**Background**

Schools and electronics test benches need a pointer microammeter that stands on the bench and reads small direct currents from 0 to 50 µA. Students wire it in series, read it from their seats and often connect it wrongly. Class sets are carried between rooms. About 20,000 a year are planned, counting sister ranges that share the tooling. Buyers compare prices, so this is a low to mid-priced product, but it must remain a true measuring instrument.

**Goals**

- Works without a battery.
- One division per 1 µA, evenly spaced, at least 0.8 mm apart.
- Error no more than 2.5% of full scale.
- Voltage drop no more than 150 mV at full scale.
- Pointer settles within 3 s.
- The user can reset zero from the front, by at least 5% of the scale each way.
- Reads square-on for a seated user whose eye is 400 to 500 mm above the bench and about 450 mm in front of the meter.

**Constraints**

- Two colour-coded terminals, each taking a standard 4 mm plug with a pin up to 18 mm long, or a bare wire up to 1.2 mm thick.
- Survives 3 V connected straight across it, either way round.
- With the meter held down, each terminal takes a 50 N sideways push at its top and 0.5 N·m of hand tightening.
- A 50 N thumb push on the window must not touch the pointer.
- No more than 100 mm wide, 105 mm deep and 115 mm high, terminals included.
- No more than 250 g.
- Used indoors, dry but dusty, at 10 to 35 °C.
- Processes and suppliers are open.

**Design reasoning**

**What the brief turns into**

At 50 µA and 150 mV the meter may have at most 3 kΩ, and the current itself must supply all the torque. That torque is a few µN·m, so friction, balance and dust decide the accuracy. The heavy loads are the user's: 50 N on a terminal or the window, and 0.5 N·m on a cap.

**Design decisions**

1. **A moving coil in a radial field.** Deflection follows current, so the 50 divisions are even. Over 90° at a radius of 30 mm they are 30 × 1.571 / 50 = 0.94 mm apart.

2. **1,000 turns of 0.02 mm copper wire.** A mean turn is about 47 mm, so 47 m of wire gives 2.6 kΩ, and 50 µA drops 130 mV. Torque is 0.31 T × 1,000 × 50 µA × 1.4 cm² = 2.2 µN·m; the area includes an estimate for fringing. Two hairsprings of 1.1 µN·m at 90° balance it and carry the current in and out.

3. **An alnico block outside the coil.** It is 20 × 15 × 10 mm, between two sintered soft-iron poles.
   - A ferrite block loses about 0.2% per kelvin. Calibrated at 20 °C and used at 35 °C, it would be 3% out.
   - An alnico magnet inside the coil would be at most 11 mm long. The two 1.5 mm gaps need 0.37 T / µ0 × 3 mm = 880 A, or 80 kA/m over 11 mm, more than alnico's coercivity of about 60. Over 20 mm it is 44 kA/m.
   - Alnico can also be weakened in place. I magnetise to about 0.37 T and bring it down to 0.31 T until full scale reads true.

4. **Pivots in jewels.** A taut band has no bearing friction, but needs tensioning parts. Here friction is about 0.15 × 3.6 mN × 0.02 mm = 0.011 µN·m, or 0.5% of full scale, which the error budget can bear. Brass weights on the pointer's cross balance the coil, so the sloping axis doesn't shift the reading.

5. **One brass frame holds both bearings and the core.** Both jewel holes are drilled in line after bending. The coil clears the core by 0.32 mm and the poles by 0.38 mm, so two drawn collars locate the frame in the pole holes.

6. **The coil's former is the damper.** It is a closed aluminium turn of about 2.7 mΩ. Damping is (0.31 T × 1.4 cm²)² / 2.7 mΩ = 0.7 µN·m·s against a stiffness of 1.4 µN·m/rad. The time constant is 0.5 s, and four of them make 2 s.

7. **Zero is set through the front spring.** A slotted button, 5 mm from the coil's axis, carries a pin 1.3 mm off centre in the slot of a lever. The lever turns 15° each way and the coil follows by half, 7.5° or 8% of the scale. A wave washer and an O-ring hold the setting.

8. **A face at 50° to the bench.** Its normal rises 40°, towards the seated eye. The pointer runs 1.1 mm above the dial. On an upright face, seen 40° off square, it would appear to shift 0.9 mm, of which 0.65 mm lies across the pointer at the scale's ends: 0.7 of a division.

9. **A closed round meter in a hollow stand.** Building the movement straight into the stand saves a case, but leaves the gaps open to dust until the last step. A separate case can be calibrated and closed first, and serves the other ranges. Its lower rim comes within 0.7 mm of the stand's bottom plate, so the face can't sit lower.

10. **ABS for stand and case.** The stand's shell is about 26,500 mm² × 2 mm = 53 cm³, or 56 g. In aluminium of the same thickness it would be 143 g and break the mass limit.

11. **A 2 mm acrylic window, backed by a ring.** As a simply supported disc of 28.6 mm radius, the ring's inner edge, it bends about 0.86 mm under 50 N. The pointer is 1.6 mm behind it and the tips of its stops 1.0 mm. A 1.5 mm pane would bend 2.0 mm with the pointer 2.1 mm behind it, which leaves no margin. The ring, cemented in the barrel, stops the push from peeling the pane's joint.

12. **Brass posts with the socket down the middle.** A 4 mm socket, 19.5 mm deep, takes the plug. Unscrewing the cap bares a 1.5 mm cross hole for wire, and the cap's brass insert clamps the wire on a shoulder. A square key on the collar takes the torque into the stand.

13. **Sprung wire stops 5° beyond each end of the scale.** They catch the pointer on overload. I leave out protecting diodes.

**How the pieces are made at 20,000 a year**

- Stand, bottom plate, housing, base and window ring: moulded ABS, with draft on the deep walls and cored bosses for most screws. The stand's pilots for the flange screws and the holes for the case screws are drilled afterwards. The stand's core leaves through the open bottom; two slides form the latch holes.
- Window: moulded acrylic, gated on its hidden edge. Zero button: moulded acetal.
- Caps and collars: ABS moulded over knurled brass.
- Poles and core: pressed and sintered, one outline each, zinc plated.
- Frame, zero lever, rear tab and pointer: stamped and bent.
- Posts, inserts, spacers, pivot bases and pivots: turned from bar or wire.
- Former and balance weights: cut from drawn tube; the former is then flanged and anodised.
- Dial: laser cut and engraved in one set-up, then painted.
- Pointer stops: bent from phosphor bronze wire.
- Label: die-cut film.
- Bought: magnet, winding wire, jewel screws, hairsprings on collets, O-ring, insulating bush, solder tags and fasteners.

**Order of assembly**

1. Swage the pivots into their bases. Stake on the pointer, or a shim at the rear, and the hairspring collets.
2. Wind the former, cement on both bases and solder the wire ends.
3. Screw the core to the frame, slide the coil over it, then run in and lock the jewel screws.
4. Fit the zero lever and the insulated rear tab; solder the springs' outer ends.
5. Fit studs, poles and magnet to the base, then the movement.
6. Magnetise. Slide the dial in under the pointer, notch first, and fit the stops. Balance and calibrate.
7. Cement window and ring into the housing, close the case, then fit the O-ring and snap in the zero button with the lever's slot in sight.
8. Fit posts and meter to the stand, connect the leads, close the bottom and stick on the label.
9. Check polarity, zero and full scale.

**Check against the brief**

| Target | Verdict |
|---|---|
| No battery | Met |
| 1 µA divisions, 0.8 mm or more | Met: 0.94 mm |
| Error 2.5% | To be tested. Estimate: 0.9% from the weaker field at the scale's ends, plus 0.5% friction |
| 150 mV | Not yet shown: 130 mV at 20 °C becomes 138 mV at 35 °C, before the wire's tolerance. The winding must be bought to at most 2.8 kΩ at 20 °C |
| Settles in 3 s | To be tested; worked out at 2 s |
| Zero 5% each way | Met by calculation: 8%, with equal springs; below zero the stop halts the pointer itself at 5.6% |
| Square-on reading | Met: within 6° over the eye heights given |
| Plug and wire | Met: 19.5 mm socket, 1.5 mm hole; one terminal red, one black |
| 3 V across it | To be tested |
| 50 N and 0.5 N·m on a terminal | To be tested. The post's neck sees about 160 MPa from the push and 75 MPa from tightening, against a yield near 300; the 2 mm ABS roof is the doubt. Its bending and the pressure on the key's corners must be worked out before release, and the roof thickened or the key deepened if they are too high |
| 50 N on the window | Met by calculation: 0.86 mm of 1.6 mm |
| Carried between rooms | To be tested with knocks and shaking: the jewels are shock-mounted, but nothing locks the pointer |
| Size | Met: 90 × 92 × 102 mm |
| 250 g | To be weighed; estimate 222 g |
| 10 to 35 °C | To be tested |
| Dust | To be tested: close joints, a cemented window and an O-ring at the zero button, no other seals |
| Price | Not costed |

One hazard stays open: without diodes, a 9 V battery across the posts can bend the pointer. The buyer must say whether surviving 3 V is enough for students, or diodes must go in; I have no answer yet.

The trade-offs I accept: the outside magnet and its poles add mass. The case isn't watertight.

design.py (build123d, millimetres) builds the pieces and their assembly, and ends with product, the parts list, where each made piece names the folder of its shop programs. Its other words: bodies: what moves as one, the first standing still; joins: how the copies of a body hold; joints: a tree, each at 0 in the pose drawn; holds_by: the pair that keeps a setting, or hand, or load; flexible: thin and springy; stops: copies that meet at the end of a range; loops: pins that close a linkage; springs: their two ends; cables: drawn only; order: each copy with the way it comes from, and how far; show: about six seconds of the product at work; comes_out: pulls right out; along: threaded on before the wire is fixed; yearly: how many are made in a year; spec: the ratings, loads, sizes and flows of such a product. Part 1 of 2:

FILE: design.py
"""Bench microammeter, 0 to 50 uA DC: a pivoted moving-coil meter in a sloped stand with two binding posts."""
from math import asin, atan2, cos, degrees, hypot, radians, sqrt, tan

from build123d import *


# Stand
WIDTH, DEPTH, HEIGHT, DRAFT = 90, 92, 81, 1
WALL = 2
LIP, SLOPE, FACE_LENGTH, TOP_Y = 12, 50, 85, 71
EDGE_R, BLEND_R, CREASE_R = 3.5, 4, 1.2
METER_UP = 43  # from the lip to the meter's centre
PANEL_HOLE = 66  # panel cut-out for a 65 mm round meter
LABEL_W, LABEL_H, LABEL_R, LABEL_T = 62, 13, 0.5, 0.2
LATCH_Y, LATCH_Z, LATCH_HOLE = 87, 4.2, 2.8  # takes a peg of the bottom plate
LUG_DEEP, LUG_RUN = 5, 1.3  # lugs behind the face take the flange screws; each runs out uphill, for the core to draw

# Bottom plate: two snap arms at the back, two screws at the front
PLATE_T, REBATE, PLAY = 2, 0.9, 0.2
BOSS_X, BOSS_Y, BOSS_Z = 37, 8, 9
BOSS_D, PILOT_D, PILOT_DEEP = 4.4, 1.8, 9  # for all 2.2 mm tapping screws
CUP_D, CUP_BORE, CUP_DEEP, CUP_HOLE = 8, 4.8, 7.4, 2.6
ARM_W, ARM_LENGTH, ARM_SLIT, LUG_W, LUG_TOP, PEG_D, PEG_LENGTH = 2.2, 24, 1.4, 4.4, 6, 2.5, 1

# Housing; heights from the stand's face
FLANGE_D, FLANGE_T, SCREW_CIRCLE, SCREW_SINK_D, SCREW_SEAT, M2_HOLE = 80.5, 2.5, 72, 5, 1.2, 2.4
RING_FOOT_R, RING_STEP, RING_R, RING_TOP, RING_ROUND, WINDOW_R = 32, 0.5, 31.4, 4.8, 0.9, 28.4
MASK_Y, MASK_FRONT, MASK_BACK, MASK_BEVEL = -12.5, 3.5, 1.9, 0.5
BARREL_D, BORE_R, BARREL_END, FINE_DRAFT = 65, 30.1, -25.5, 0.6
PANE_T, KEEPER_R, KEEPER_H, CEMENT = 2, 28.6, 2.5, 0.05  # a ring in the barrel backs the pane
CASE_KEY_W, CASE_KEY_H = 3, 2.5  # a key on the base lines the zero button up with the lever
BUTTON_Y, BEZEL_D, BEZEL_BORE, BEZEL_TOP = -23, 9, 7, 4.3
BUTTON_D, BUTTON_RIM, SLOT_W, SLOT_FLOOR = 6.7, 3.8, 1, 3.6  # the head's crown lies flush with the bezel
BUTTON_SEAT, SLEEVE_D, SLEEVE_BORE, SLEEVE_END, JOURNAL_D = 2.9, 6, 3.8, -1.8, 3.7
BARB_D, BARB_Z, BARB_END, BARB_W, SPLIT_W, SPLIT_TOP = 4.45, -2, -3.2, 1.8, 1.5, 1.6
CORD, GLAND_D, GLAND_Z, SLEEVE_ROOT_D = 1, 5.2, 1.55, 7.6  # a squeezed O-ring centres the button, and its drag keeps the setting
PIN_D, PIN_OFFSET, PIN_POINT, PIN_END = 1, 1.3, 0.35, -4.9

# Dial: 50 even divisions of 1 uA
PIVOT_Y, SCALE_R, SWING, DIVISIONS = -18, 30, 90, 50
TICK_LONG, TICK_MID, TICK_SHORT, TICK_W, TICK_BOLD, TICK_DEEP = 4, 3, 2, 0.25, 0.4, 0.25
DIAL_R, DIAL_T, DIAL_Z, NOTCH_R = 29.8, 0.8, -3, 5.2
PILLAR_X, PILLAR_Y, PILLAR_CORE = 19, -17, 2.4
STOP_WIRE, STOP_R, STOP_HOOK_R, STOP_BEND_R, STOP_H, OVERRUN = 0.3, 7.6, 1.3, 0.5, 1.9, 5
STOP_TAIL, STOP_TANG, TANG_HOLE = 7, 1, 0.6  # a tang in a hole of the dial sets each stop's angle

# Base
BASE_T, BASE_BACK, BASE_FLAT_R, SPIGOT_T, SPIGOT_TOP, SPIGOT_PLAY = 1.8, -35, 24, 1.5, -20, 0.15
CASE_ANGLES, CASE_Z, CASE_HEAD, PAD_R, PAD_W, PAD_TOP, TIE_R = (90, 195, 345), -22.3, 4.4, 22.5, 4.2, -19.5, 26
STUD_X, STUD_Y, STUD_TURNS, M4_HOLE = 10, 14, (-135, -45), 4.2
POCKET, POCKET_T, POCKET_H, POCKET_GAP = 7.15, 1.4, 3, 3.7  # holds a stud's head, and its tag in the gap
SEAT_D, DOWEL_D, DOWEL_H = 5.2, 3.6, 1.5  # a dowel on each lower boss enters its pole piece
CRADLE_X, CRADLE_T, CRADLE_LIP = 5, 1.3, 1.5  # two ribs carry the magnet

# Movement; sizes from the coil's centre
# The magnet is magnetised in the finished movement, to 0.37 T, and weakened until the scale reads true
COIL_Z, CORE_D, CORE_FLAT, STACK, GAP = -17, 11, 5, 10, 1.5
MAGNET_L, MAGNET_W, MAGNET_Y = 20, 15, 18.5
POLE_TIP, POLE_FOOT, POLE_OUT, POLE_WAIST, POLE_BACK, POLE_BEVEL = 3.5, 7.5, 15, 3, 20, 4  # the waist clears the dial's pillar; the back carries the magnet's whole flux
EAR_HOLE, POLE_HOLE, REGISTER_D = (10.5, -3), (13.5, 17), 3.7  # the frame's collars and the base's dowels share the poles' lower holes
FORMER, FORMER_T, FORMER_W, FORMER_R, CHEEK_H, WINDING_T = 12, 0.15, 3, 1.2, 0.45, 0.3
FOOT_D, FOOT_T, FOOT_PLAY, STEP_D, STEP_TOP, HUB_D, HUB_H, HUB_PLAY = 3.4, 0.3, 0.04, 2, 1.1, 1.5, 1.75, 0.02
PIVOT_D, PIVOT_DEEP, PIVOT_TIP, PIVOT_CONE, PIVOT_NOSE = 0.6, 1.8, 10.1, 60, 0.02  # the hub is swaged round the pivot
JEWEL_Z, JEWEL_LENGTH, JEWEL_DEEP, JEWEL_CONE = 9.7, 6, 0.45, 80  # the jewel screws are set for 0.05 of end play
SPRING_T, SPRING_W, SPRING_R, SPRING_TURNS, SPRING_Z = 0.025, 0.32, 3.2, 5, 8.65
COLLET_D, COLLET_TAG, COLLET_TAG_W, COLLET_TAG_T, COLLET_TAG_Z = 1.8, 2.8, 0.5, 0.1, 8.1
FRAME_T, FRAME_BEND_R, FRAME_W, SPINE_Y, BRIDGE_Z = 1.2, 1, 5, -8.5, 10.5
EAR_IN, EAR_OUT, EAR_R, EAR_COLLAR_H, CROSSBAR = 4, 8, 3, 0.6, (-2, 3)
CORE_SCREW_Z, CORE_HEAD = 2.2, 3.8  # two countersunk screws centre the core and hold it square
SPACER_D, M2_CLOSE, M2_TAP_DRILL, CORE_THREAD = 4, 2.2, 1.6, 5
STRIP_T, STRIP_BEND_R, EYE_D, LEVER_HOLE, LEG_W, LEG_END = 0.3, 0.3, 5.2, 2.1, 1.2, 8.55
LEVER_W, LEVER_SLOT, SLOT_SPARE = 2.8, 1.1, 0.5
BUSH_D, BUSH_T, BUSH_NECK, TAB_HOLE, TAB_LUG, TAB_LUG_W, WIRE_EYE = 5, 0.6, 3, 3.1, 5, 2.2, 1
POINTER_T, POINTER_R, BLADE_W, CRANK_W, CRANK_R, BLADE_GAP = 0.2, 32, 0.45, 0.8, 3.9, 1.1
CROSS_D, CROSS_W, CROSS_R = 2.8, 0.6, 7
WEIGHT_D, WEIGHT_BORE, WEIGHT_L, WEIGHT_R = 1.4, 0.7, 1, 5  # three on the tail offset the painted blade's 146 mg mm; all are slid, then varnished

# Binding posts; heights from the stand's top
POST_X, POST_Y = 25.5, 80
COLLAR_D, COLLAR_H, COLLAR_LIP_D, COLLAR_LIP = 12.4, 4, 13, 0.7
NECK_D, CAP_Z, CAP_D, CAP_TOP_D, CAP_TOP, SKIRT = 8.3, 5.8, 12.8, 11, 21, 2.5
FLUTES, FLUTE_W, FLUTE_FLOOR, FLUTE_DEEP, MOUTH_D, MOUTH_BEVEL = 8, 3.2, 2, 0.7, 7.8, 0.3
CAP_LIP_D, CAP_LIP = 13, 0.6  # the skirt flares at its rim
KEY_W, KEY_R, KEY_H = 8.2, 0.5, 1.5  # a square keeps each collar from turning
SHOULDER_D, SHOULDER_H = 7.4, 0.8  # the cap's insert clamps a wire on it
SHANK_D, INSERT_D, INSERT_H, CAP_BORE = 6, 7.6, 8, 6.6  # collar and cap are moulded over the knurled shank and insert
POST_THREAD, POST_PITCH, POST_TOP, POST_NECK_D, POST_NECK_H, WIRE_HOLE = 6, 0.75, 20.5, 5, 1.8, 1.5
SOCKET_D, SOCKET_DEEP, SOCKET_BEVEL = 4, 19.5, 0.25  # takes a 4 mm banana plug with a pin of up to 20 mm
TAIL_THREAD, TAIL_PITCH, TAIL_END, TAIL_NECK_D, TAIL_NECK_H, LEAD_IN = 4, 0.7, -12, 3, 1.5, 0.5

# Standard nuts, washers and solder tags
NUT2_H, NUT4_H, WASHER2_T, WASHER4_T, WIDE_WASHER_T, LOCK_T = 1.2, 3.2, 0.3, 0.8, 1, 0.9
WAVE_D, WAVE_T, WAVE_H = 5, 0.1, 0.4
TAG_T, TAG_EYE, SMALL_TAG_EYE = 0.3, 12.25, 8.75

# Sizes and places that follow from these
LEAN, FINE_LEAN = tan(radians(DRAFT)), tan(radians(FINE_DRAFT))
FACE = Pos(0, LIP * LEAN, LIP) * Rot(SLOPE, 0, 0)
METER = FACE * Pos(0, METER_UP, 0)
BROW = (FACE * Pos(0, FACE_LENGTH, 0)).position
FACET = Pos(0, (BROW.Y + TOP_Y) / 2, (BROW.Z + HEIGHT) / 2) * Rot(degrees(atan2(HEIGHT - BROW.Z, TOP_Y - BROW.Y)), 0, 0)
AXIS = METER * Pos(0, PIVOT_Y, COIL_Z)
ARM_X = WIDTH / 2 - WALL - 1.5 * PLAY
END_R = BARREL_D / 2 + BARREL_END * FINE_LEAN
MOUTH_R = BORE_R + (MASK_BACK - BARREL_END) * FINE_LEAN
FLOOR_Z = BASE_BACK + BASE_T
PANE_BACK = MASK_BACK - PANE_T
WINDING_W = FORMER_W - 2 * FORMER_T
COIL_END = FORMER / 2 + WINDING_T
CROSS_Z = COIL_END + STEP_TOP
HUB_TOP = CROSS_Z + HUB_H
COLLET_TOP = SPRING_Z + SPRING_W
PIVOT_L = PIVOT_TIP - HUB_TOP + PIVOT_DEEP
CRANK_H = DIAL_Z + BLADE_GAP - COIL_Z - CROSS_Z
BRIDGE_TOP = BRIDGE_Z + FRAME_T
LEVER_Z = BRIDGE_TOP + NUT2_H
TAB_Z = LEVER_Z + BUSH_T
LEVER_R = PIVOT_Y - BUTTON_Y
LEVER_SWING = degrees(asin(PIN_OFFSET / LEVER_R))
SLOT_REACH = PIN_OFFSET + SLOT_SPARE
SPACER_L = -SPINE_Y - CORE_FLAT
NECK_TOP = CAP_Z - SHOULDER_H
INSERT_TOP = CAP_Z + INSERT_H
STOP_AT = (Pos(0, PIVOT_Y) * Rot(0, 0, -SWING / 2 - OVERRUN) * Pos((BLADE_W + STOP_WIRE) / 2, STOP_R)).position
STOP_REACH = sqrt(hypot(STOP_AT.X - PILLAR_X, STOP_AT.Y - PILLAR_Y) ** 2 - STOP_HOOK_R ** 2)
TICKS = [(SWING / 2 - i * SWING / DIVISIONS, TICK_SHORT if i % 5 else TICK_MID if i % 10 else TICK_LONG) for i in range(DIVISIONS + 1)]
FLANGE_SCREWS = PolarLocations(SCREW_CIRCLE / 2, 3, 90).locations
CASE_SCREWS = [Rot(0, 0, a) * Pos(END_R, 0, CASE_Z) * Rot(0, 90, 0) for a in CASE_ANGLES]
CORE_SCREWS = [Pos(0, SPINE_Y - FRAME_T, z) * Rot(90, 0, 0) for z in (-CORE_SCREW_Z, CORE_SCREW_Z)]
POCKETS = [Pos(s * STUD_X, STUD_Y) * Rot(0, 0, a) for s, a in zip((-1, 1), STUD_TURNS)]
HOOKS = [Pos(s * PILLAR_X, PILLAR_Y) * Rot(0, 0, degrees(atan2(STOP_AT.Y - PILLAR_Y, s * (STOP_AT.X - PILLAR_X)) + atan2(STOP_HOOK_R, STOP_REACH))) for s in (-1, 1)]
TANGS = [(hook * Pos(STOP_TAIL, STOP_HOOK_R)).position for hook in HOOKS]
FLIP = Rot(180, 0, 0)
UP = (Align.CENTER, Align.CENTER, Align.MIN)
DOWN = (Align.CENTER, Align.CENTER, Align.MAX)


def pair(x, *rest):
    return [(-x, *rest), (x, *rest)]


def turned(points, rounds=()):
    """A body of revolution about z from (r, z) corners; rounds are (corner, radius)."""
    with BuildPart() as body:
        with BuildSketch(Plane.XZ) as section:
            Polygon(*points, align=None)
            for corner, radius in rounds:
                fillet(section.vertices().sort_by_distance(points[corner])[0], radius)
        revolve(axis=Axis.Z)
    return body.part


def bent(points, thickness, radius, width):
    """A strip across x, bent along the (y, z) corners of its middle plane."""
    with BuildPart() as strip:
        with BuildSketch(Plane.YZ):
            with BuildLine():
                FilletPolyline(*points, radius=radius + thickness / 2)
            trace(line_width=thickness)
        extrude(amount=width / 2, both=True)
    return strip.part


def wedge(inset):
    """The stand's outer form, or the room inside it."""
    below = -2 * WALL
    with BuildPart() as body:
        with BuildSketch(Plane.YZ) as side:
            Polygon((below * LEAN, below), (DEPTH - below * LEAN, below), (DEPTH - HEIGHT * LEAN, HEIGHT), (TOP_Y, HEIGHT), (BROW.Y, BROW.Z), (LIP * LEAN, LIP), align=None)
            if inset:
                offset(amount=-inset, kind=Kind.INTERSECTION)
            fillet(side.vertices().sort_by(Axis.Y)[-3:], BLEND_R - inset)
        extrude(amount=WIDTH, both=True)
        for s in (-1, 1):
            split(bisect_by=Plane(origin=(s * (WIDTH / 2 - inset), 0, 0), z_dir=(s, 0, LEAN)), keep=Keep.BOTTOM)
        split(bisect_by=Plane.XY)
        flanks = body.faces().sort_by(Axis.X)
        fillet([e for e in flanks[0].edges() + flanks[-1].edges() if e.center().Z > 1], EDGE_R - inset)
        if not inset:
            fillet([e for e in body.edges() if abs(e.center().Z - LIP) < 2 and e.center().Y < EDGE_R], CREASE_R)
    return body.part


def moulded_stand():
    """As moulded, before the pilots for the flange screws are drilled."""
    outside = wedge(0)
    with BuildPart() as bosses:
        with BuildSketch(Plane.XY.offset(BOSS_Z)):
            with Locations(*pair(BOSS_X, BOSS_Y)):
                Circle(BOSS_D / 2)
        extrude(amount=2 * LIP, taper=-DRAFT)
        split(bisect_by=Plane(FACE).offset(-WALL / 2), keep=Keep.BOTTOM)
        with Locations(*pair(BOSS_X, BOSS_Y, BOSS_Z)):
            Cone(PILOT_D / 2, PILOT_D / 2 - PILOT_DEEP * FINE_LEAN, PILOT_DEEP, align=UP, mode=Mode.SUBTRACT)
    room = wedge(WALL)
    rise = LUG_DEEP - WALL / 2
    with BuildPart() as lug:
        with BuildSketch(Plane.XY.offset(-LUG_DEEP)):
            Rectangle(BOSS_D, BOSS_D)
        with BuildSketch(Plane.XY.offset(-WALL / 2)):
            with Locations((0, LUG_RUN * rise / 2)):
                Rectangle(BOSS_D + PLAY, BOSS_D + LUG_RUN * rise)
        loft()
    with BuildPart() as stand:
        add(outside)
        add(room, mode=Mode.SUBTRACT)
        add(bosses)
        with Locations(METER), Locations(*[p.position for p in FLANGE_SCREWS]):
            add(lug)
        add(outside, mode=Mode.INTERSECT)
        with BuildSketch():
            with Locations((0, DEPTH / 2)):
                RectangleRounded(WIDTH - 2 * (WALL - REBATE), DEPTH - 2 * (WALL - REBATE), EDGE_R - WALL + REBATE)
        extrude(amount=PLATE_T, mode=Mode.SUBTRACT)
        with BuildSketch(Plane(METER)):
            Circle(PANEL_HOLE / 2)
        extrude(amount=-LUG_DEEP, mode=Mode.SUBTRACT)
        with BuildSketch(Plane.XY.offset(HEIGHT)):
            with Locations(*pair(POST_X, POST_Y)):
                RectangleRounded(KEY_W + PLAY, KEY_W + PLAY, KEY_R)
        extrude(amount=-WALL, mode=Mode.SUBTRACT)
        with Locations((0, LATCH_Y, LATCH_Z)):
            Cylinder(LATCH_HOLE / 2, WIDTH, rotation=(0, 90, 0), mode=Mode.SUBTRACT)
    return stand.part


def make_stand():
    plain = moulded_stand()
    with BuildPart() as stand:
        add(plain)
        with Locations(METER), Locations(*FLANGE_SCREWS):
            Hole(PILOT_D / 2, LUG_DEEP)
    return stand.part


def make_bottom_plate():
    inset, arm_end = WALL - REBATE + PLAY, LATCH_Y + LUG_W / 2
    with BuildPart() as plate:
        with BuildSketch():
            with Locations((0, DEPTH / 2)):
                RectangleRounded(WIDTH - 2 * inset, DEPTH - 2 * inset, EDGE_R - inset)
            with Locations((ARM_X - ARM_W - ARM_SLIT, arm_end - ARM_LENGTH)):
                Rectangle(WIDTH, DEPTH, align=Align.MIN, mode=Mode.SUBTRACT)
            with Locations((ARM_X, arm_end)):
                Rectangle(ARM_W, ARM_LENGTH, align=Align.MAX)
        extrude(amount=PLATE_T)
        with BuildSketch(Plane.XY.offset(PLATE_T)):
            with Locations((ARM_X, LATCH_Y)):
                Rectangle(ARM_W, LUG_W, align=(Align.MAX, Align.CENTER))
        extrude(amount=LUG_TOP - PLATE_T, taper=FINE_DRAFT)
        with Locations(Pos(ARM_X, LATCH_Y, LATCH_Z) * Rot(0, 90, 0)):
            Cylinder(PEG_D / 2, 2 * PEG_LENGTH)
        with Locations(Pos(ARM_X + PEG_LENGTH, LATCH_Y, LATCH_Z) * Rot(0, -35, 0)):  # lead-in
            Box(PEG_LENGTH, PEG_D, PEG_D * 0.7, align=(Align.MIN, Align.CENTER, Align.MIN), mode=Mode.SUBTRACT)
        with Locations((BOSS_X, BOSS_Y)):
            Cone(CUP_D / 2 + BOSS_Z * LEAN, CUP_D / 2, BOSS_Z, align=UP)
            Cone(CUP_BORE / 2 + CUP_DEEP * LEAN, CUP_BORE / 2, CUP_DEEP, align=UP, mode=Mode.SUBTRACT)
            Cylinder(CUP_HOLE / 2, BOSS_Z, align=UP, mode=Mode.SUBTRACT)
        split(bisect_by=Plane.YZ)
        mirror(about=Plane.YZ)
    return plate.part


def make_label():
    with BuildPart() as label:
        with BuildSketch():
            RectangleRounded(LABEL_W, LABEL_H, LABEL_R)
        extrude(amount=LABEL_T)
    return label.part


def segment(radius, chord_y):
    with BuildSketch() as shape:
        Circle(radius)
        with Locations((0, chord_y)):
            Rectangle(2 * radius, radius, align=(Align.CENTER, Align.MAX), mode=Mode.SUBTRACT)
    return shape.sketch


def moulded_housing():
    """As moulded, before the holes for the case screws are drilled."""
    step, flange_r = FLANGE_T + RING_STEP, FLANGE_D / 2
    shell = turned([(0, MASK_BACK), (BORE_R, MASK_BACK), (MOUTH_R, BARREL_END), (END_R, BARREL_END), (BARREL_D / 2, 0), (flange_r, 0),
                    (flange_r - FLANGE_T * LEAN, FLANGE_T), (RING_FOOT_R, FLANGE_T), (RING_FOOT_R, step), (RING_R, step), (RING_R - 0.3, RING_TOP),
                    (WINDOW_R + 0.6, RING_TOP), (WINDOW_R, MASK_FRONT), (0, MASK_FRONT)], [(4, 0.4), (6, 0.4), (8, 0.3), (10, RING_ROUND), (11, RING_ROUND)])
    opening = segment(WINDOW_R, MASK_Y)
    with BuildPart() as housing:
        add(shell)
        extrude(Pos(0, 0, MASK_BACK) * opening, MASK_FRONT - MASK_BACK, mode=Mode.SUBTRACT)
        with Locations(Pos(0, MASK_Y, MASK_FRONT) * Rot(45, 0, 0)):
            Box(2 * sqrt(WINDOW_R ** 2 - (MASK_Y - MASK_BEVEL) ** 2) - PLAY, MASK_BEVEL * sqrt(2), MASK_BEVEL * sqrt(2), mode=Mode.SUBTRACT)
        with Locations((0, BUTTON_Y, MASK_FRONT)):
            Cone(BEZEL_D / 2, BEZEL_D / 2 - PLAY, BEZEL_TOP - MASK_FRONT, align=UP)
        with Locations((0, BUTTON_Y, MASK_BACK)):
            Cone(SLEEVE_D / 2, SLEEVE_ROOT_D / 2, MASK_BACK - SLEEVE_END, align=DOWN)
        with Locations((0, BUTTON_Y, BEZEL_TOP)):
            CounterBoreHole(SLEEVE_BORE / 2, BEZEL_BORE / 2, BEZEL_TOP - BUTTON_SEAT, BEZEL_TOP - SLEEVE_END)
            Hole(GLAND_D / 2, BEZEL_TOP - GLAND_Z)
        with Locations((0, -END_R, BARREL_END)):
            Box(CASE_KEY_W + PLAY, 3 * WALL, CASE_KEY_H + PLAY, align=UP, mode=Mode.SUBTRACT)
        with Locations((0, 0, FLANGE_T)), Locations(*FLANGE_SCREWS):
            CounterBoreHole(M2_HOLE / 2, SCREW_SINK_D / 2, FLANGE_T - SCREW_SEAT, FLANGE_T)
    return housing.part


def make_housing():
    plain = moulded_housing()
    with BuildPart() as housing:
        add(plain)
        with Locations(*CASE_SCREWS):
            CounterSinkHole(M2_HOLE / 2, CASE_HEAD / 2, 2 * WALL, 90)
    return housing.part


def make_window():
    with BuildPart() as window:
        with BuildSketch():
            Circle(BORE_R - PLAY)
            with Locations((0, BUTTON_Y)):
                Circle(SLEEVE_ROOT_D / 2 + PLAY, mode=Mode.SUBTRACT)
        extrude(amount=PANE_T)
    return window.part


def make_window_ring():
    return make_ring(2 * KEEPER_R, 2 * (BORE_R - CEMENT), KEEPER_H)

def make_zero_button():
    r = JOURNAL_D / 2
    barbs = turned([(0, BARB_END), (r, BARB_END), (BARB_D / 2, BARB_Z - 0.3), (BARB_D / 2, BARB_Z), (0, BARB_Z)])
    with BuildPart() as button:
        add(barbs)
        with Locations((0, 0, BARB_END)):
            Box(BARB_W, BUTTON_D, BUTTON_SEAT - BARB_END, align=UP, mode=Mode.INTERSECT)
            Cylinder(r, BUTTON_SEAT - BARB_END, align=UP)
            Box(BUTTON_D, SPLIT_W, SPLIT_TOP - BARB_END, align=UP, mode=Mode.SUBTRACT)
        with BuildSketch(Plane.XZ):
            with BuildLine():
                Polyline((0, BEZEL_TOP), (0, BUTTON_SEAT), (BUTTON_D / 2, BUTTON_SEAT), (BUTTON_D / 2, BUTTON_RIM))
                TangentArc((0, BEZEL_TOP), (BUTTON_D / 2, BUTTON_RIM), tangent=(1, 0))
            make_face()
        revolve(axis=Axis.Z)
        with Locations((0, 0, SLOT_FLOOR)):
            Box(SLOT_W, 2 * BUTTON_D, BEZEL_TOP, align=UP, mode=Mode.SUBTRACT)
        with Locations((0, -PIN_OFFSET, BARB_END)):
            Cylinder(PIN_D / 2, BARB_END - PIN_END, align=DOWN)
        chamfer(button.edges().sort_by(Axis.Z)[0], PIN_POINT)  # finds the lever's slot
    return button.part


def moulded_base():
    """As moulded, before the pilots for the case screws are drilled."""
    rim, spigot, mitre = BARREL_END - BASE_T, MOUTH_R - SPIGOT_PLAY, BASE_T * tan(radians(22.5))
    inner, lean = spigot - SPIGOT_T, (SPIGOT_TOP - BARREL_END) * LEAN
    dish = turned([(0, BASE_BACK), (BASE_FLAT_R, BASE_BACK), (BASE_FLAT_R + rim - BASE_BACK, rim), (END_R, rim), (END_R, BARREL_END), (spigot, BARREL_END),
                   (spigot - lean, SPIGOT_TOP), (inner + lean, SPIGOT_TOP), (inner, FLOOR_Z + inner - BASE_FLAT_R + mitre), (BASE_FLAT_R - mitre, FLOOR_Z), (0, FLOOR_Z)])
    lower, upper = (pair(x, PIVOT_Y + y) for x, y in (EAR_HOLE, POLE_HOLE))
    seat, pillar_top = COIL_Z - STACK / 2, DIAL_Z - DIAL_T
    with BuildPart() as base:
        for places, d, top, dowel in ((lower, SEAT_D, seat, DOWEL_H), (upper, BOSS_D, seat, 0), (pair(PILLAR_X, PILLAR_Y), BOSS_D, pillar_top, 0)):
            with Locations(*[(x, y, top) for x, y in places]):
                Cone(d / 2 + (top - BASE_BACK) * LEAN, d / 2, top - BASE_BACK, align=DOWN)
                if dowel:
                    Cylinder(DOWEL_D / 2, dowel, align=UP)
                with Locations((0, 0, dowel)):
                    Cone(PILOT_D / 2 - PILOT_DEEP * FINE_LEAN, PILOT_D / 2, PILOT_DEEP, align=DOWN, mode=Mode.SUBTRACT)
        with BuildSketch(Plane.XY.offset(seat + CRADLE_LIP)):
            with Locations(*pair(CRADLE_X, PIVOT_Y + MAGNET_Y)):
                Rectangle(CRADLE_T, MAGNET_W + 2 * CRADLE_LIP)
        extrude(amount=BASE_BACK - seat - CRADLE_LIP, taper=-FINE_DRAFT)
        with Locations((0, PIVOT_Y + MAGNET_Y, seat)):
            Box(MAGNET_L, MAGNET_W + 2 * PLAY, STACK, align=UP, mode=Mode.SUBTRACT)
        with BuildSketch(Plane.XY.offset(FLOOR_Z)):
            with Locations(*POCKETS):
                RegularPolygon(POCKET / 2 + POCKET_T, 6, major_radius=False, rotation=30)
                RegularPolygon(POCKET / 2, 6, major_radius=False, rotation=30, mode=Mode.SUBTRACT)
                Rectangle(POCKET, POCKET_GAP, align=(Align.MIN, Align.CENTER), mode=Mode.SUBTRACT)
        extrude(amount=POCKET_H)
        ties = [degrees(atan2(y, x)) for x, y in pair(PILLAR_X, PILLAR_Y)]
        for angles, start, width in ((CASE_ANGLES, PAD_R, PAD_W), (ties, TIE_R, SPIGOT_T)):
            with BuildSketch(Plane.XY.offset(PAD_TOP)):
                with Locations(*[Rot(0, 0, a) * Pos(start, 0) for a in angles]):
                    Rectangle(spigot - start - SPIGOT_T / 2, width, align=(Align.MIN, Align.CENTER))
            extrude(amount=BASE_BACK - PAD_TOP, taper=-FINE_DRAFT)
        with Locations((0, 0, BASE_BACK + BASE_T / 2)):
            Cone(BASE_FLAT_R, BASE_FLAT_R - BASE_BACK, -BASE_BACK, align=UP, mode=Mode.INTERSECT)
        add(dish)
        with Locations((0, -MOUTH_R - BASE_T / 4, BARREL_END)):
            Box(CASE_KEY_W, BASE_T, CASE_KEY_H, align=UP)
        with Locations(*pair(PILLAR_X, PILLAR_Y, BASE_BACK)):  # the pillars are cored from behind
            deep = pillar_top - PILOT_DEEP - BASE_T - BASE_BACK
            Cone(PILLAR_CORE / 2 + deep * FINE_LEAN, PILLAR_CORE / 2, deep, align=UP, mode=Mode.SUBTRACT)
        with Locations(*pair(STUD_X, STUD_Y, FLOOR_Z)):
            Hole(M4_HOLE / 2, BASE_T)
    return base.part


def make_base():
    plain = moulded_base()
    with BuildPart() as base:
        add(plain)
        with Locations(*CASE_SCREWS):
            Hole(PILOT_D / 2, END_R - PAD_R + 1)
    return base.part


def make_dial():
    with BuildPart() as dial:
        with BuildSketch():
            Circle(DIAL_R)
            with Locations((0, PIVOT_Y - DIAL_R / 2)):
                SlotCenterToCenter(DIAL_R, 2 * NOTCH_R, rotation=90, mode=Mode.SUBTRACT)
            with Locations(*pair(PILLAR_X, PILLAR_Y)):
                Circle(M2_HOLE / 2, mode=Mode.SUBTRACT)
            with Locations(*TANGS):
                Circle(TANG_HOLE / 2, mode=Mode.SUBTRACT)
        extrude(amount=-DIAL_T)
        with BuildSketch(Plane.XY.shift_origin((0, PIVOT_Y, 0))):
            with BuildLine(mode=Mode.PRIVATE) as arc:
                CenterArc((0, 0), SCALE_R, 90 - SWING / 2, SWING)
            SlotArc(arc.line.edge(), TICK_W)
            for angle, length in TICKS:
                with Locations(Rot(0, 0, angle) * Pos(0, SCALE_R)):
                    Rectangle(TICK_BOLD if length == TICK_LONG else TICK_W, length, align=(Align.CENTER, Align.MIN))
        extrude(amount=-TICK_DEEP, mode=Mode.SUBTRACT)
    return dial.part


def make_pointer_stop():
    r, z = STOP_HOOK_R, STOP_WIRE / 2
    with BuildPart() as stop:
        with BuildLine():
            FilletPolyline((STOP_TAIL, r, -STOP_TANG), (STOP_TAIL, r, z), (0, r, z), radius=STOP_BEND_R)
            ThreePointArc((0, r, z), (-r, 0, z), (0, -r, z))
            FilletPolyline((0, -r, z), (STOP_REACH, -r, z), (STOP_REACH, -r, STOP_H), radius=STOP_BEND_R)
        with BuildSketch(Plane(origin=(STOP_TAIL, r, -STOP_TANG))):
            Circle(STOP_WIRE / 2)
        sweep()
    return stop.part


def pole_outline():
    top = MAGNET_Y + MAGNET_W / 2
    with BuildSketch() as outline:
        Polygon((POLE_TIP, -POLE_FOOT), (POLE_OUT - POLE_BEVEL, -POLE_FOOT), (POLE_OUT, POLE_BEVEL - POLE_FOOT), (POLE_OUT, POLE_WAIST), (POLE_BACK, POLE_WAIST + POLE_BEVEL),
                (POLE_BACK, MAGNET_Y), (MAGNET_L / 2 + POLE_BEVEL, top), (MAGNET_L / 2, top), (MAGNET_L / 2, top - MAGNET_W - 1), (POLE_TIP, POLE_FOOT), align=None)
        fillet(outline.vertices(), 0.4)
        Circle(CORE_D / 2 + GAP, mode=Mode.SUBTRACT)
    return outline.sketch


def make_pole_piece():
    outline = pole_outline()
    with BuildPart() as pole:
        extrude(outline, STACK / 2, both=True)
        with Locations(EAR_HOLE):
            Hole(REGISTER_D / 2)
        with Locations(POLE_HOLE):
            Hole(M2_HOLE / 2)
    return pole.part


def core_outline():
    return segment(CORE_D / 2, -CORE_FLAT)


def make_core():
    outline = core_outline()
    with BuildPart() as core:
        extrude(outline, STACK / 2, both=True)
        with Locations(*CORE_SCREWS), Locations((0, 0, -FRAME_T - SPACER_L)):
            Cylinder(1, CORE_THREAD, align=DOWN, mode=Mode.SUBTRACT)
            Cylinder(M2_TAP_DRILL / 2, CORE_D, align=DOWN, mode=Mode.SUBTRACT)
    return core.part


def ear_outline():
    """An ear of the frame, from its bend outward."""
    x, y = EAR_HOLE
    root = SPINE_Y + FRAME_BEND_R
    with BuildSketch() as outline:
        Polygon((EAR_OUT, root), (EAR_OUT, root + FRAME_T), (x + EAR_R, y - EAR_R), (x + EAR_R, y + EAR_R), (x - EAR_R, y + EAR_R), (x - EAR_R, y - EAR_R / 4),
                (EAR_IN, root + FRAME_T), (EAR_IN, root), align=None)
        fillet(outline.vertices().sort_by(Axis.Y)[2:], FRAME_T)
    return outline.sketch


def make_frame():
    spine, bridge, ear, root = SPINE_Y - FRAME_T / 2, BRIDGE_Z + FRAME_T / 2, (STACK + FRAME_T) / 2, SPINE_Y + FRAME_BEND_R
    bow = bent([(0, -bridge), (spine, -bridge), (spine, bridge), (0, bridge)], FRAME_T, FRAME_BEND_R, FRAME_W)
    knee = bent([(spine, 0), (spine, ear), (root + FRAME_T / 4, ear)], FRAME_T, FRAME_BEND_R, EAR_OUT - EAR_IN)
    outline = ear_outline()
    with BuildPart() as frame:
        with Locations(((EAR_IN + EAR_OUT) / 2, 0, 0)):
            add(knee)
        extrude(Pos(0, 0, STACK / 2) * outline, FRAME_T)
        with Locations((*EAR_HOLE, STACK / 2)):  # a drawn collar centres the frame on each pole
            Cylinder((M2_HOLE + FRAME_T) / 2, EAR_COLLAR_H, align=DOWN)
            Hole(M2_HOLE / 2, FRAME_T)
        mirror(about=Plane.YZ)
        add(bow)
        with Locations((0, spine, CROSSBAR[0])):
            Box(2 * EAR_OUT, FRAME_T, CROSSBAR[1] - CROSSBAR[0], align=UP)
        with Locations(Rot(), FLIP), Locations((0, 0, BRIDGE_Z)):
            Cylinder(FRAME_W / 2, FRAME_T, align=UP)
            Cylinder(1, FRAME_T, align=UP, mode=Mode.SUBTRACT)
        with Locations(*CORE_SCREWS):
            CounterSinkHole(M2_CLOSE / 2, CORE_HEAD / 2, FRAME_T, 90)
    return frame.part


def loop(outside, radius, wall, width):
    with BuildPart() as ring:
        with BuildSketch(Plane.XZ):
            RectangleRounded(outside, outside, radius)
            RectangleRounded(outside - 2 * wall, outside - 2 * wall, radius - wall, mode=Mode.SUBTRACT)
        extrude(amount=width / 2, both=True)
    return ring.part


def make_former():
    """A channel all round; seats sunk in its cheeks put both pivot bases on the coil's axis."""
    cheek = loop(FORMER + 2 * CHEEK_H, FORMER_R + CHEEK_H, CHEEK_H + FORMER_T, FORMER_T)
    web = loop(FORMER, FORMER_R, FORMER_T, FORMER_W)
    with BuildPart() as former:
        add(web)
        with Locations(*[(0, s * (FORMER_W - FORMER_T) / 2) for s in (-1, 1)]):
            add(cheek)
        with Locations(Rot(), FLIP), Locations((0, 0, COIL_END)):
            Cylinder((FOOT_D + FOOT_PLAY) / 2, CHEEK_H, align=UP, mode=Mode.SUBTRACT)
    return former.part


def make_winding():
    return loop(2 * COIL_END, FORMER_R + WINDING_T, WINDING_T, WINDING_W)


def staff(*end):
    """A pivot base, with these corners at the end of its hub."""
    r, floor = PIVOT_D / 2, STEP_TOP + HUB_H - PIVOT_DEEP
    return turned([(0, 0), (FOOT_D / 2, 0), (FOOT_D / 2, FOOT_T), (STEP_D / 2, FOOT_T), (STEP_D / 2, STEP_TOP), (HUB_D / 2, STEP_TOP), *end,
                   (r, end[-1][1]), (r, floor), (0, floor - r * tan(radians(20)))])


def make_pivot_base():
    """Its end is staked over collet and pointer, before it is cemented to the coil."""
    neck, top = COLLET_TOP - COIL_END, HUB_TOP - COIL_END
    return staff((HUB_D / 2, neck), (COLLET_D / 2, neck), (COLLET_D / 2, top))


def pivot_profile():
    return [(PIVOT_D / 2, 0), (PIVOT_D / 2, PIVOT_L - (PIVOT_D / 2 - PIVOT_NOSE) / tan(radians(PIVOT_CONE / 2))), (PIVOT_NOSE, PIVOT_L)]


def make_pivot():
    # the tip is polished to a ball
    return turned([(0, 0), *pivot_profile(), (0, PIVOT_L)])


def blade_corners():
    side = [(CRANK_W / 2, NOTCH_R), (BLADE_W / 2, NOTCH_R + CRANK_W), (BLADE_W / 2, POINTER_R)]
    return side + [(-x, y) for x, y in reversed(side)]


def make_pointer():
    t, crank = POINTER_T, CRANK_R + POINTER_T / 2
    strip = bent([(0, t / 2), (crank, t / 2), (crank, CRANK_H + t / 2), (NOTCH_R, CRANK_H + t / 2)], t, STRIP_BEND_R, CRANK_W)
    with BuildPart() as pointer:
        add(strip)
        with BuildSketch():
            Circle(CROSS_D / 2)
            Rectangle(2 * CROSS_R, CROSS_W)
            Rectangle(CROSS_W, CROSS_R, align=(Align.CENTER, Align.MAX))
        extrude(amount=t)
        with BuildSketch(Plane.XY.offset(CRANK_H)):
            Polygon(*blade_corners(), align=None)
        extrude(amount=t)
        Hole((HUB_D + HUB_PLAY) / 2, 1)
    return pointer.part


def spring_leg(height):
    """The finger along +x that is bent down to a hairspring's outer end."""
    leg = SPRING_R + STRIP_T / 2
    return Rot(0, 0, -90) * bent([(0, STRIP_T / 2), (leg, STRIP_T / 2), (leg, LEG_END - height)], STRIP_T, STRIP_BEND_R, LEG_W)


def make_zero_lever():
    leg = spring_leg(LEVER_Z)
    with BuildPart() as lever:
        add(leg)
        with BuildSketch():
            Circle(EYE_D / 2)
            with Locations((0, -(LEVER_R + SLOT_REACH) / 2)):
                SlotCenterToCenter(LEVER_R + SLOT_REACH, LEVER_W, rotation=90)
            with Locations((0, -LEVER_R)):
                SlotCenterToCenter(2 * SLOT_REACH, LEVER_SLOT, rotation=90, mode=Mode.SUBTRACT)
        extrude(amount=STRIP_T)
        Hole(LEVER_HOLE / 2, 1)
    return lever.part


def make_rear_tab():
    leg = spring_leg(TAB_Z)
    with BuildPart() as tab:
        add(leg)
        with BuildSketch():
            Circle(EYE_D / 2)
            with Locations((0, -TAB_LUG / 2)):
                SlotCenterToCenter(TAB_LUG, TAB_LUG_W, rotation=90)
            with Locations((0, -TAB_LUG)):
                Circle(WIRE_EYE / 2, mode=Mode.SUBTRACT)
        extrude(amount=STRIP_T)
        Hole(TAB_HOLE / 2, 1)
    return tab.part


def make_hairspring():
    """It comes fixed to its collet; the outer end is soldered to the leg of the lever or tab."""
    halves, first = 2 * SPRING_TURNS, COLLET_D / 2
    step = (SPRING_R - SPRING_T - first) / halves
    with BuildPart() as spring:
        with BuildSketch():
            with BuildLine():
                for start in (first, first + SPRING_T):
                    for k in range(halves):
                        CenterArc((-(-1) ** k * step / 2, 0), start + (k + 0.5) * step, 180 * k, 180)
                Line((first, 0), (first + SPRING_T, 0))
                Line((SPRING_R - SPRING_T, 0), (SPRING_R, 0))
            make_face()
        extrude(amount=SPRING_W)
    return spring.part


def make_collet():
    """Only its tag is soldered, to the winding's end."""
    foot = CROSS_Z + POINTER_T
    with BuildPart() as collet:
        with Locations((0, 0, foot)):
            Cylinder(COLLET_D / 2, COLLET_TOP - foot, align=UP)
        with Locations((0, 0, COLLET_TAG_Z)):
            Box(COLLET_TAG, COLLET_TAG_W, COLLET_TAG_T, align=(Align.MIN, Align.CENTER, Align.MIN))
        Hole((HUB_D + HUB_PLAY) / 2, HUB_TOP)
    return collet.part


def make_wave_washer():
    """A single bow, pressed from a free height of 0.55 to the working height."""
    rims = [Edge.make_spline([Vector(d / 2, 0, (WAVE_H - WAVE_T) * (1 - (d / WAVE_D * cos(radians(a))) ** 2)).rotate(Axis.Z, a) for a in range(0, 360, 10)], periodic=True)
            for d in (M2_CLOSE, WAVE_D)]
    with BuildPart() as washer:
        extrude(Face.make_surface_from_curves(*rims), WAVE_T, dir=(0, 0, 1))
    return washer.part


def make_jewel_screw():
    body = turned([(JEWEL_DEEP * tan(radians(JEWEL_CONE / 2)), 0), (1, 0), (1, JEWEL_LENGTH), (0, JEWEL_LENGTH), (0, JEWEL_DEEP)])
    with BuildPart() as screw:
        add(body)
        with Locations((0, 0, JEWEL_LENGTH)):
            Box(2, 0.4, 0.5, align=DOWN, mode=Mode.SUBTRACT)
    return screw.part


def make_bush():
    bore, top = LEVER_HOLE / 2, BUSH_T + STRIP_T - 0.05
    return turned([(bore, 0), (BUSH_D / 2, 0), (BUSH_D / 2, BUSH_T), (BUSH_NECK / 2, BUSH_T), (BUSH_NECK / 2, top), (bore, top)])


def make_collar():
    body = turned([(0, 0), (COLLAR_LIP_D / 2, 0), (COLLAR_LIP_D / 2, COLLAR_LIP), (COLLAR_D / 2, COLLAR_LIP), (COLLAR_D / 2 - COLLAR_H * LEAN, COLLAR_H),
                   (NECK_D / 2, COLLAR_H), (NECK_D / 2, NECK_TOP), (0, NECK_TOP)], [(2, 0.25), (4, 0.4), (5, 0.4)])
    with BuildPart() as collar:
        add(body)
        with BuildSketch():
            RectangleRounded(KEY_W, KEY_W, KEY_R)
        extrude(amount=-KEY_H)
        Hole(SHANK_D / 2)
    return collar.part


def make_cap():
    body = turned([(INSERT_D / 2, CAP_Z), (CAP_LIP_D / 2, CAP_Z), (CAP_LIP_D / 2, CAP_Z + CAP_LIP / 2), (CAP_D / 2, CAP_Z + CAP_LIP), (CAP_TOP_D / 2, CAP_TOP),
                   (MOUTH_D / 2 + MOUTH_BEVEL, CAP_TOP), (MOUTH_D / 2, CAP_TOP - MOUTH_BEVEL), (CAP_BORE / 2, INSERT_TOP), (INSERT_D / 2, INSERT_TOP)], [(4, 0.6)])
    taper = degrees(atan2((CAP_D - CAP_TOP_D) / 2, CAP_TOP - CAP_Z))
    root = Pos(CAP_D / 2, 0, CAP_Z) * Rot(0, -taper, 0) * Pos(0, 0, SKIRT)
    with BuildPart() as flute:
        with BuildSketch(Plane(root)):
            Polygon((-FLUTE_DEEP, FLUTE_FLOOR / 2), (-FLUTE_DEEP, -FLUTE_FLOOR / 2), (FLUTE_DEEP, FLUTE_FLOOR / 2 - FLUTE_W), (FLUTE_DEEP, FLUTE_W - FLUTE_FLOOR / 2), align=None)
        extrude(amount=CAP_TOP)
        split(bisect_by=Plane(root * Rot(0, 45, 0)))
    with BuildPart() as cap:
        add(body)
        with PolarLocations(0, FLUTES, 180 / FLUTES):
            add(flute, mode=Mode.SUBTRACT)
    return cap.part


def make_cap_insert():
    return make_ring(POST_THREAD, INSERT_D, INSERT_H)

def make_post():
    r, tail, socket, floor = POST_THREAD / 2, TAIL_THREAD / 2, SOCKET_D / 2, POST_TOP - SOCKET_DEEP
    neck, relief = CAP_Z + POST_NECK_H, -KEY_H - TAIL_NECK_H
    body = turned([(0, TAIL_END), (tail - LEAD_IN, TAIL_END), (tail, TAIL_END + LEAD_IN), (tail, relief), (TAIL_NECK_D / 2, relief), (TAIL_NECK_D / 2, -KEY_H),
                   (SHANK_D / 2, -KEY_H), (SHANK_D / 2, NECK_TOP), (SHOULDER_D / 2, NECK_TOP), (SHOULDER_D / 2, CAP_Z), (POST_NECK_D / 2, CAP_Z), (POST_NECK_D / 2, neck),
                   (r, neck), (r, POST_TOP - LEAD_IN), (r - LEAD_IN, POST_TOP), (socket + SOCKET_BEVEL, POST_TOP), (socket, POST_TOP - SOCKET_BEVEL),
                   (socket, floor), (0, floor - socket * tan(radians(20)))])
    with BuildPart() as post:
        add(body)
        with Locations((0, 0, CAP_Z + POST_NECK_H / 2)):
            Cylinder(WIRE_HOLE / 2, POST_THREAD, rotation=(90, 0, 0), mode=Mode.SUBTRACT)
    return post.part


def make_o_ring(bore):
    with BuildPart() as ring:
        Torus((bore + CORD) / 2, CORD / 2)
    return ring.part


def make_magnet():
    with BuildPart() as magnet:
        Box(MAGNET_L, MAGNET_W, STACK)
    return magnet.part


def make_ring(bore, outside, height):
    return turned([(bore / 2, 0), (outside / 2, 0), (outside / 2, height), (bore / 2, height)])


def make_core_spacer():
    return make_ring(M2_CLOSE, SPACER_D, SPACER_L)


def make_balance_weight():
    return make_ring(WEIGHT_BORE, WEIGHT_D, WEIGHT_L)


def make_screw(d, length, head_d, head_h, point=0.1, sunk=False):
    """Pan or countersunk head with a cross recess; point is the length of its tip, in diameters."""
    shank = [(0, -length), (d / 2 - 0.45 * point * d, -length), (d / 2, point * d - length)]
    top = 0 if sunk else head_h
    head = [(d / 2, -head_h), (head_d / 2, 0), (0, 0)] if sunk else [(d / 2, 0), (head_d / 2, 0), (head_d / 2, 0.9 * head_h), (head_d / 6, head_h), (0, head_h)]
    body = turned(shank + head, [] if sunk else [(5, 0.6 * head_h)])
    with BuildPart() as screw:
        add(body)
        with BuildSketch(Plane.XY.offset(top)):
            Rectangle(0.6 * head_d, 0.17 * head_d)
            Rectangle(0.17 * head_d, 0.6 * head_d)
        extrude(amount=-0.65 * head_h, taper=10, mode=Mode.SUBTRACT)
    return screw.part


def make_nut(d, flats, height):
    with BuildPart() as nut:
        with BuildSketch():
            RegularPolygon(flats / 2, 6, major_radius=False)
            Circle(d / 2, mode=Mode.SUBTRACT)
        extrude(amount=height)
    return nut.part


def make_bolt(d, length, flats, head_h):
    with BuildPart() as bolt:
        with BuildSketch():
            RegularPolygon(flats / 2, 6, major_radius=False)
        extrude(amount=head_h)
        Cylinder(d / 2, length, align=DOWN)
    return bolt.part


def make_lock_washer(bore, outside):
    """A split ring, pressed flat."""
    ring = make_ring(bore, outside, LOCK_T)
    with BuildPart() as washer:
        add(ring)
        Box(outside, PLAY, 3 * LOCK_T, rotation=(30, 0, 0), align=(Align.MIN, Align.CENTER, Align.CENTER), mode=Mode.SUBTRACT)
    return washer.part


def make_tag(hole, ring, eye_x, wide, eye):
    with BuildPart() as tag:
        with BuildSketch():
            Circle(ring / 2)
            SlotCenterPoint((eye_x / 2, 0), (eye_x, 0), wide)
            Circle(hole / 2, mode=Mode.SUBTRACT)
            with Locations((eye_x, 0)):
                Circle(eye / 2, mode=Mode.SUBTRACT)
        extrude(amount=TAG_T)
    return tag.part


def at(place, x=0, y=0, z=0):
    return list((place * Pos(x, y, z)).position)


def way(place, x=0, y=0, z=0):
    return list((place * Pos(x, y, z)).position - place.position)


def lift(z):
    return Pos(0, 0, z)


# Places of the pieces
COIL = AXIS * Rot(0, 0, SWING / 2)
ENDS = [AXIS, AXIS * FLIP]
FRONT, REAR = ENDS
POSTS = [Pos(x, y, HEIGHT) for x, y in pair(POST_X, POST_Y)]
STUDS = [METER * lift(FLOOR_Z) * p for p in POCKETS]
UNDER_POSTS = [p * lift(-WALL) * FLIP for p in POSTS]
BEHIND_STUDS = [METER * Pos(x, y, BASE_BACK) * FLIP for x, y in pair(STUD_X, STUD_Y)]
ON_WASHERS = [p * lift(WIDE_WASHER_T) for p in UNDER_POSTS] + [s * lift(WASHER4_T) for s in BEHIND_STUDS]
TAGS = [p * lift(LOCK_T + NUT4_H) * Rot(0, 0, a) for p, a in zip(ON_WASHERS, (0, 180, -90, -90))]
POST_TAGS, OUTER_TAGS = TAGS[:2], TAGS[2:]
EARS = [AXIS * Pos(p) for p in pair(*EAR_HOLE, STACK / 2 + FRAME_T)]
FRAME_TAG = EARS[1] * Rot(0, 0, 70)
COLLETS = [end * Rot(0, 0, 135) for end in (COIL, COIL * FLIP)]
WEIGHTS = [COIL * Rot(0, 0, a) * Pos(WEIGHT_R + (n - 0.5) * WEIGHT_L, 0, CROSS_Z + POINTER_T / 2) * Rot(0, 90, 0) for a, n in ((0, 0), (180, 0), (270, -1), (270, 0), (270, 1))]
STOPS = [METER * lift(DIAL_Z) * hook for hook in HOOKS]

if __name__ == "__main__":
    cap, collar, post, insert = make_cap(), make_collar(), make_post(), make_cap_insert()
    pole, pivot, pivot_base, spring, jewel = make_pole_piece(), make_pivot(), make_pivot_base(), make_hairspring(), make_jewel_screw()
    weight, stop, tag = make_balance_weight(), make_pointer_stop(), make_tag(4.3, 7, TAG_EYE, 3.5, 1.6)
    nut2, nut4 = make_nut(2, 4, NUT2_H), make_nut(4, 7, NUT4_H)
    short_screw, screw, pole_screw = (make_screw(2.2, length, 4.2, 1.8, 0.8) for length in (6.5, 9.5, 16))
    assembly = Compound(children=[
        Location() * make_stand(),  # Stand-1
        Location() * make_bottom_plate(),  # Bottom plate-1
        *[Pos(p) * FLIP * screw for p in pair(BOSS_X, BOSS_Y, CUP_DEEP)],  # Plate screw
        FACET * make_label(),  # Label-1
        POSTS[0] * collar,  # Black collar-1
        POSTS[1] * collar,  # Red collar-1
        POSTS[0] * cap,  # Black cap-1
        POSTS[1] * cap,  # Red cap-1
        *[p * lift(CAP_Z) * insert for p in POSTS],  # Cap insert
        *[p * post for p in POSTS],  # Post
        *[p * make_ring(4.3, 12, WIDE_WASHER_T) for p in UNDER_POSTS],  # Post washer
        *[p * make_lock_washer(4.1, 7.6) for p in ON_WASHERS],  # Lock washer
        *[p * lift(LOCK_T + z) * nut4 for z in (0, NUT4_H + TAG_T) for p in ON_WASHERS[:2]],  # Post nut
        *[p * tag for p in STUDS + OUTER_TAGS + POST_TAGS],  # Solder tag
        METER * make_housing(),  # Housing-1
        METER * lift(PANE_BACK) * make_window(),  # Window-1
        METER * lift(PANE_BACK - KEEPER_H) * make_window_ring(),  # Window ring-1
        METER * Pos(0, BUTTON_Y) * make_zero_button(),  # Zero button-1
        METER * Pos(0, BUTTON_Y, (GLAND_Z + BUTTON_SEAT) / 2) * make_o_ring(3.5),  # Button ring-1
        *[METER * p * lift(SCREW_SEAT) * screw for p in FLANGE_SCREWS],  # Flange screw
        METER * make_base(),  # Base-1
        *[METER * p * make_screw(2.2, 9.5, CASE_HEAD, 1.1, 0.8, True) for p in CASE_SCREWS],  # Case screw
        *[s * lift(TAG_T) * Rot(0, 0, 30) * make_bolt(4, 12, 7, 2.8) for s in STUDS],  # Meter stud
        *[s * make_ring(4.3, 9, WASHER4_T) for s in BEHIND_STUDS],  # Stud washer
        *[p * lift(LOCK_T + z) * nut4 for z in (0, NUT4_H + TAG_T) for p in ON_WASHERS[2:]],  # Stud nut
        *[AXIS * Rot(0, a, 0) * pole for a in (180, 0)],  # Pole piece
        AXIS * Pos(0, MAGNET_Y) * make_magnet(),  # Magnet-1
        *[p * pole_screw for p in [AXIS * Pos(p) for p in pair(*POLE_HOLE, STACK / 2)] + [EARS[0], EARS[1] * lift(TAG_T)]],  # Pole screw
        FRAME_TAG * make_tag(2.7, 4.8, SMALL_TAG_EYE, 2.5, 1.2),  # Frame tag-1
        AXIS * make_frame(),  # Frame-1
        AXIS * make_core(),  # Core-1
        *[AXIS * p * lift(-FRAME_T - SPACER_L) * make_core_spacer() for p in CORE_SCREWS],  # Core spacer
        *[AXIS * p * make_screw(2, 8, CORE_HEAD, 0.9, sunk=True) for p in CORE_SCREWS],  # Core screw
        COIL * make_former(),  # Former-1
        COIL * make_winding(),  # Winding-1
        *[end * lift(COIL_END) * pivot_base for end in ENDS],  # Pivot base
        *[end * lift(PIVOT_TIP - PIVOT_L) * pivot for end in ENDS],  # Pivot
        COIL * lift(CROSS_Z) * make_pointer(),  # Pointer-1
        REAR * lift(CROSS_Z) * make_ring(HUB_D + HUB_PLAY, CROSS_D, POINTER_T),  # Staff washer-1
        *[w * weight for w in WEIGHTS],  # Balance weight
        *[c * make_collet() for c in COLLETS],  # Collet
        *[end * lift(SPRING_Z) * spring for end in ENDS],  # Hairspring
        *[end * lift(JEWEL_Z) * jewel for end in ENDS],  # Jewel screw
        FRONT * lift(BRIDGE_TOP) * nut2,  # Jewel nut-1
        FRONT * lift(LEVER_Z) * make_zero_lever(),  # Zero lever-1
        FRONT * lift(LEVER_Z + STRIP_T) * make_wave_washer(),  # Wave washer-1
        FRONT * lift(LEVER_Z + STRIP_T + WAVE_H) * nut2,  # Jewel nut-2
        REAR * lift(BRIDGE_TOP) * nut2,  # Jewel nut-3
        REAR * lift(LEVER_Z) * make_bush(),  # Insulating bush-1
        REAR * lift(TAB_Z) * make_rear_tab(),  # Rear tab-1
        REAR * lift(TAB_Z + STRIP_T) * make_ring(2.2, 5, WASHER2_T),  # Insulating washer-1
        REAR * lift(TAB_Z + STRIP_T + WASHER2_T) * nut2,  # Jewel nut-4
        METER * lift(DIAL_Z) * make_dial(),  # Dial-1
        *[s * stop for s in STOPS],  # Pointer stop
        *[s * lift(STOP_WIRE) * make_ring(2.2, 5, WASHER2_T) for s in STOPS],  # Dial washer
        *[s * lift(STOP_WIRE + WASHER2_T) * short_screw for s in STOPS],  # Dial screw
    ])

OUT, IN, UPHILL, DOWNHILL = way(METER, z=1), way(METER, z=-1), way(METER, y=1), way(METER, y=-1)
ABOVE, BELOW = [0, 0, 1], [0, 0, -1]
HAIRSPRING = "instrument hairspring on a collet with solder tag, 0.32 x 0.025, 5 turns, 1.1 uN m at 90 deg"


def made(folder, material, finish, **more):
    return {"folder": folder, "material": material, "finish": finish, **more}


def thread(male, d, pitch, z0, z1):
    return {"male": male, "d": d, "pitch": pitch, "from": [0, 0, z0], "to": [0, 0, z1]}


def copies(name, *numbers):
    return [f"{name}-{n}" for n in numbers]


def put(names, direction=None, travel=20, **more):
    step = {"put": [names] if isinstance(names, str) else names, **more}
    return {**step, "from": direction, "travel": travel} if direction else step


def lead(d, finish, *points, body="stand"):
    return {"d": d, "finish": finish, "through": [[body, *p] for p in points]}


product = {
    "name": "Bench microammeter, 0 to 50 uA DC",
    "yearly": 20000,
    "pieces": {
        "Stand": made("stand", "ABS", "black plastic"),
        "Bottom plate": made("bottom_plate", "ABS", "black plastic"),
        "Label": made("label", "PET", "black plastic"),
        "Housing": made("housing", "ABS", "black plastic"),
        "Window": made("window", "acrylic", "clear"),
        "Window ring": made("window_ring", "ABS", "white plastic"),
        "Zero button": made("zero_button", "acetal (POM)", "black plastic"),
        "Base": made("base", "ABS", "black plastic"),
        "Dial": made("dial", "aluminium 5052-H32", "white paint", inside="black paint"),
        "Pointer stop": made("pointer_stop", "phosphor bronze", "phosphor bronze", flexible=True),
        "Pole piece": made("pole_piece", "sintered steel", "zinc steel"),  # soft magnetic iron
        "Core": made("core", "sintered steel", "zinc steel"),  # soft magnetic iron
        "Core spacer": made("core_spacer", "brass C360", "brass"),
        "Frame": made("frame", "brass C260", "brass"),
        "Former": made("former", "aluminium 3003-H14", "anodised aluminium"),  # annealed to 3003-O for flanging, and anodised last
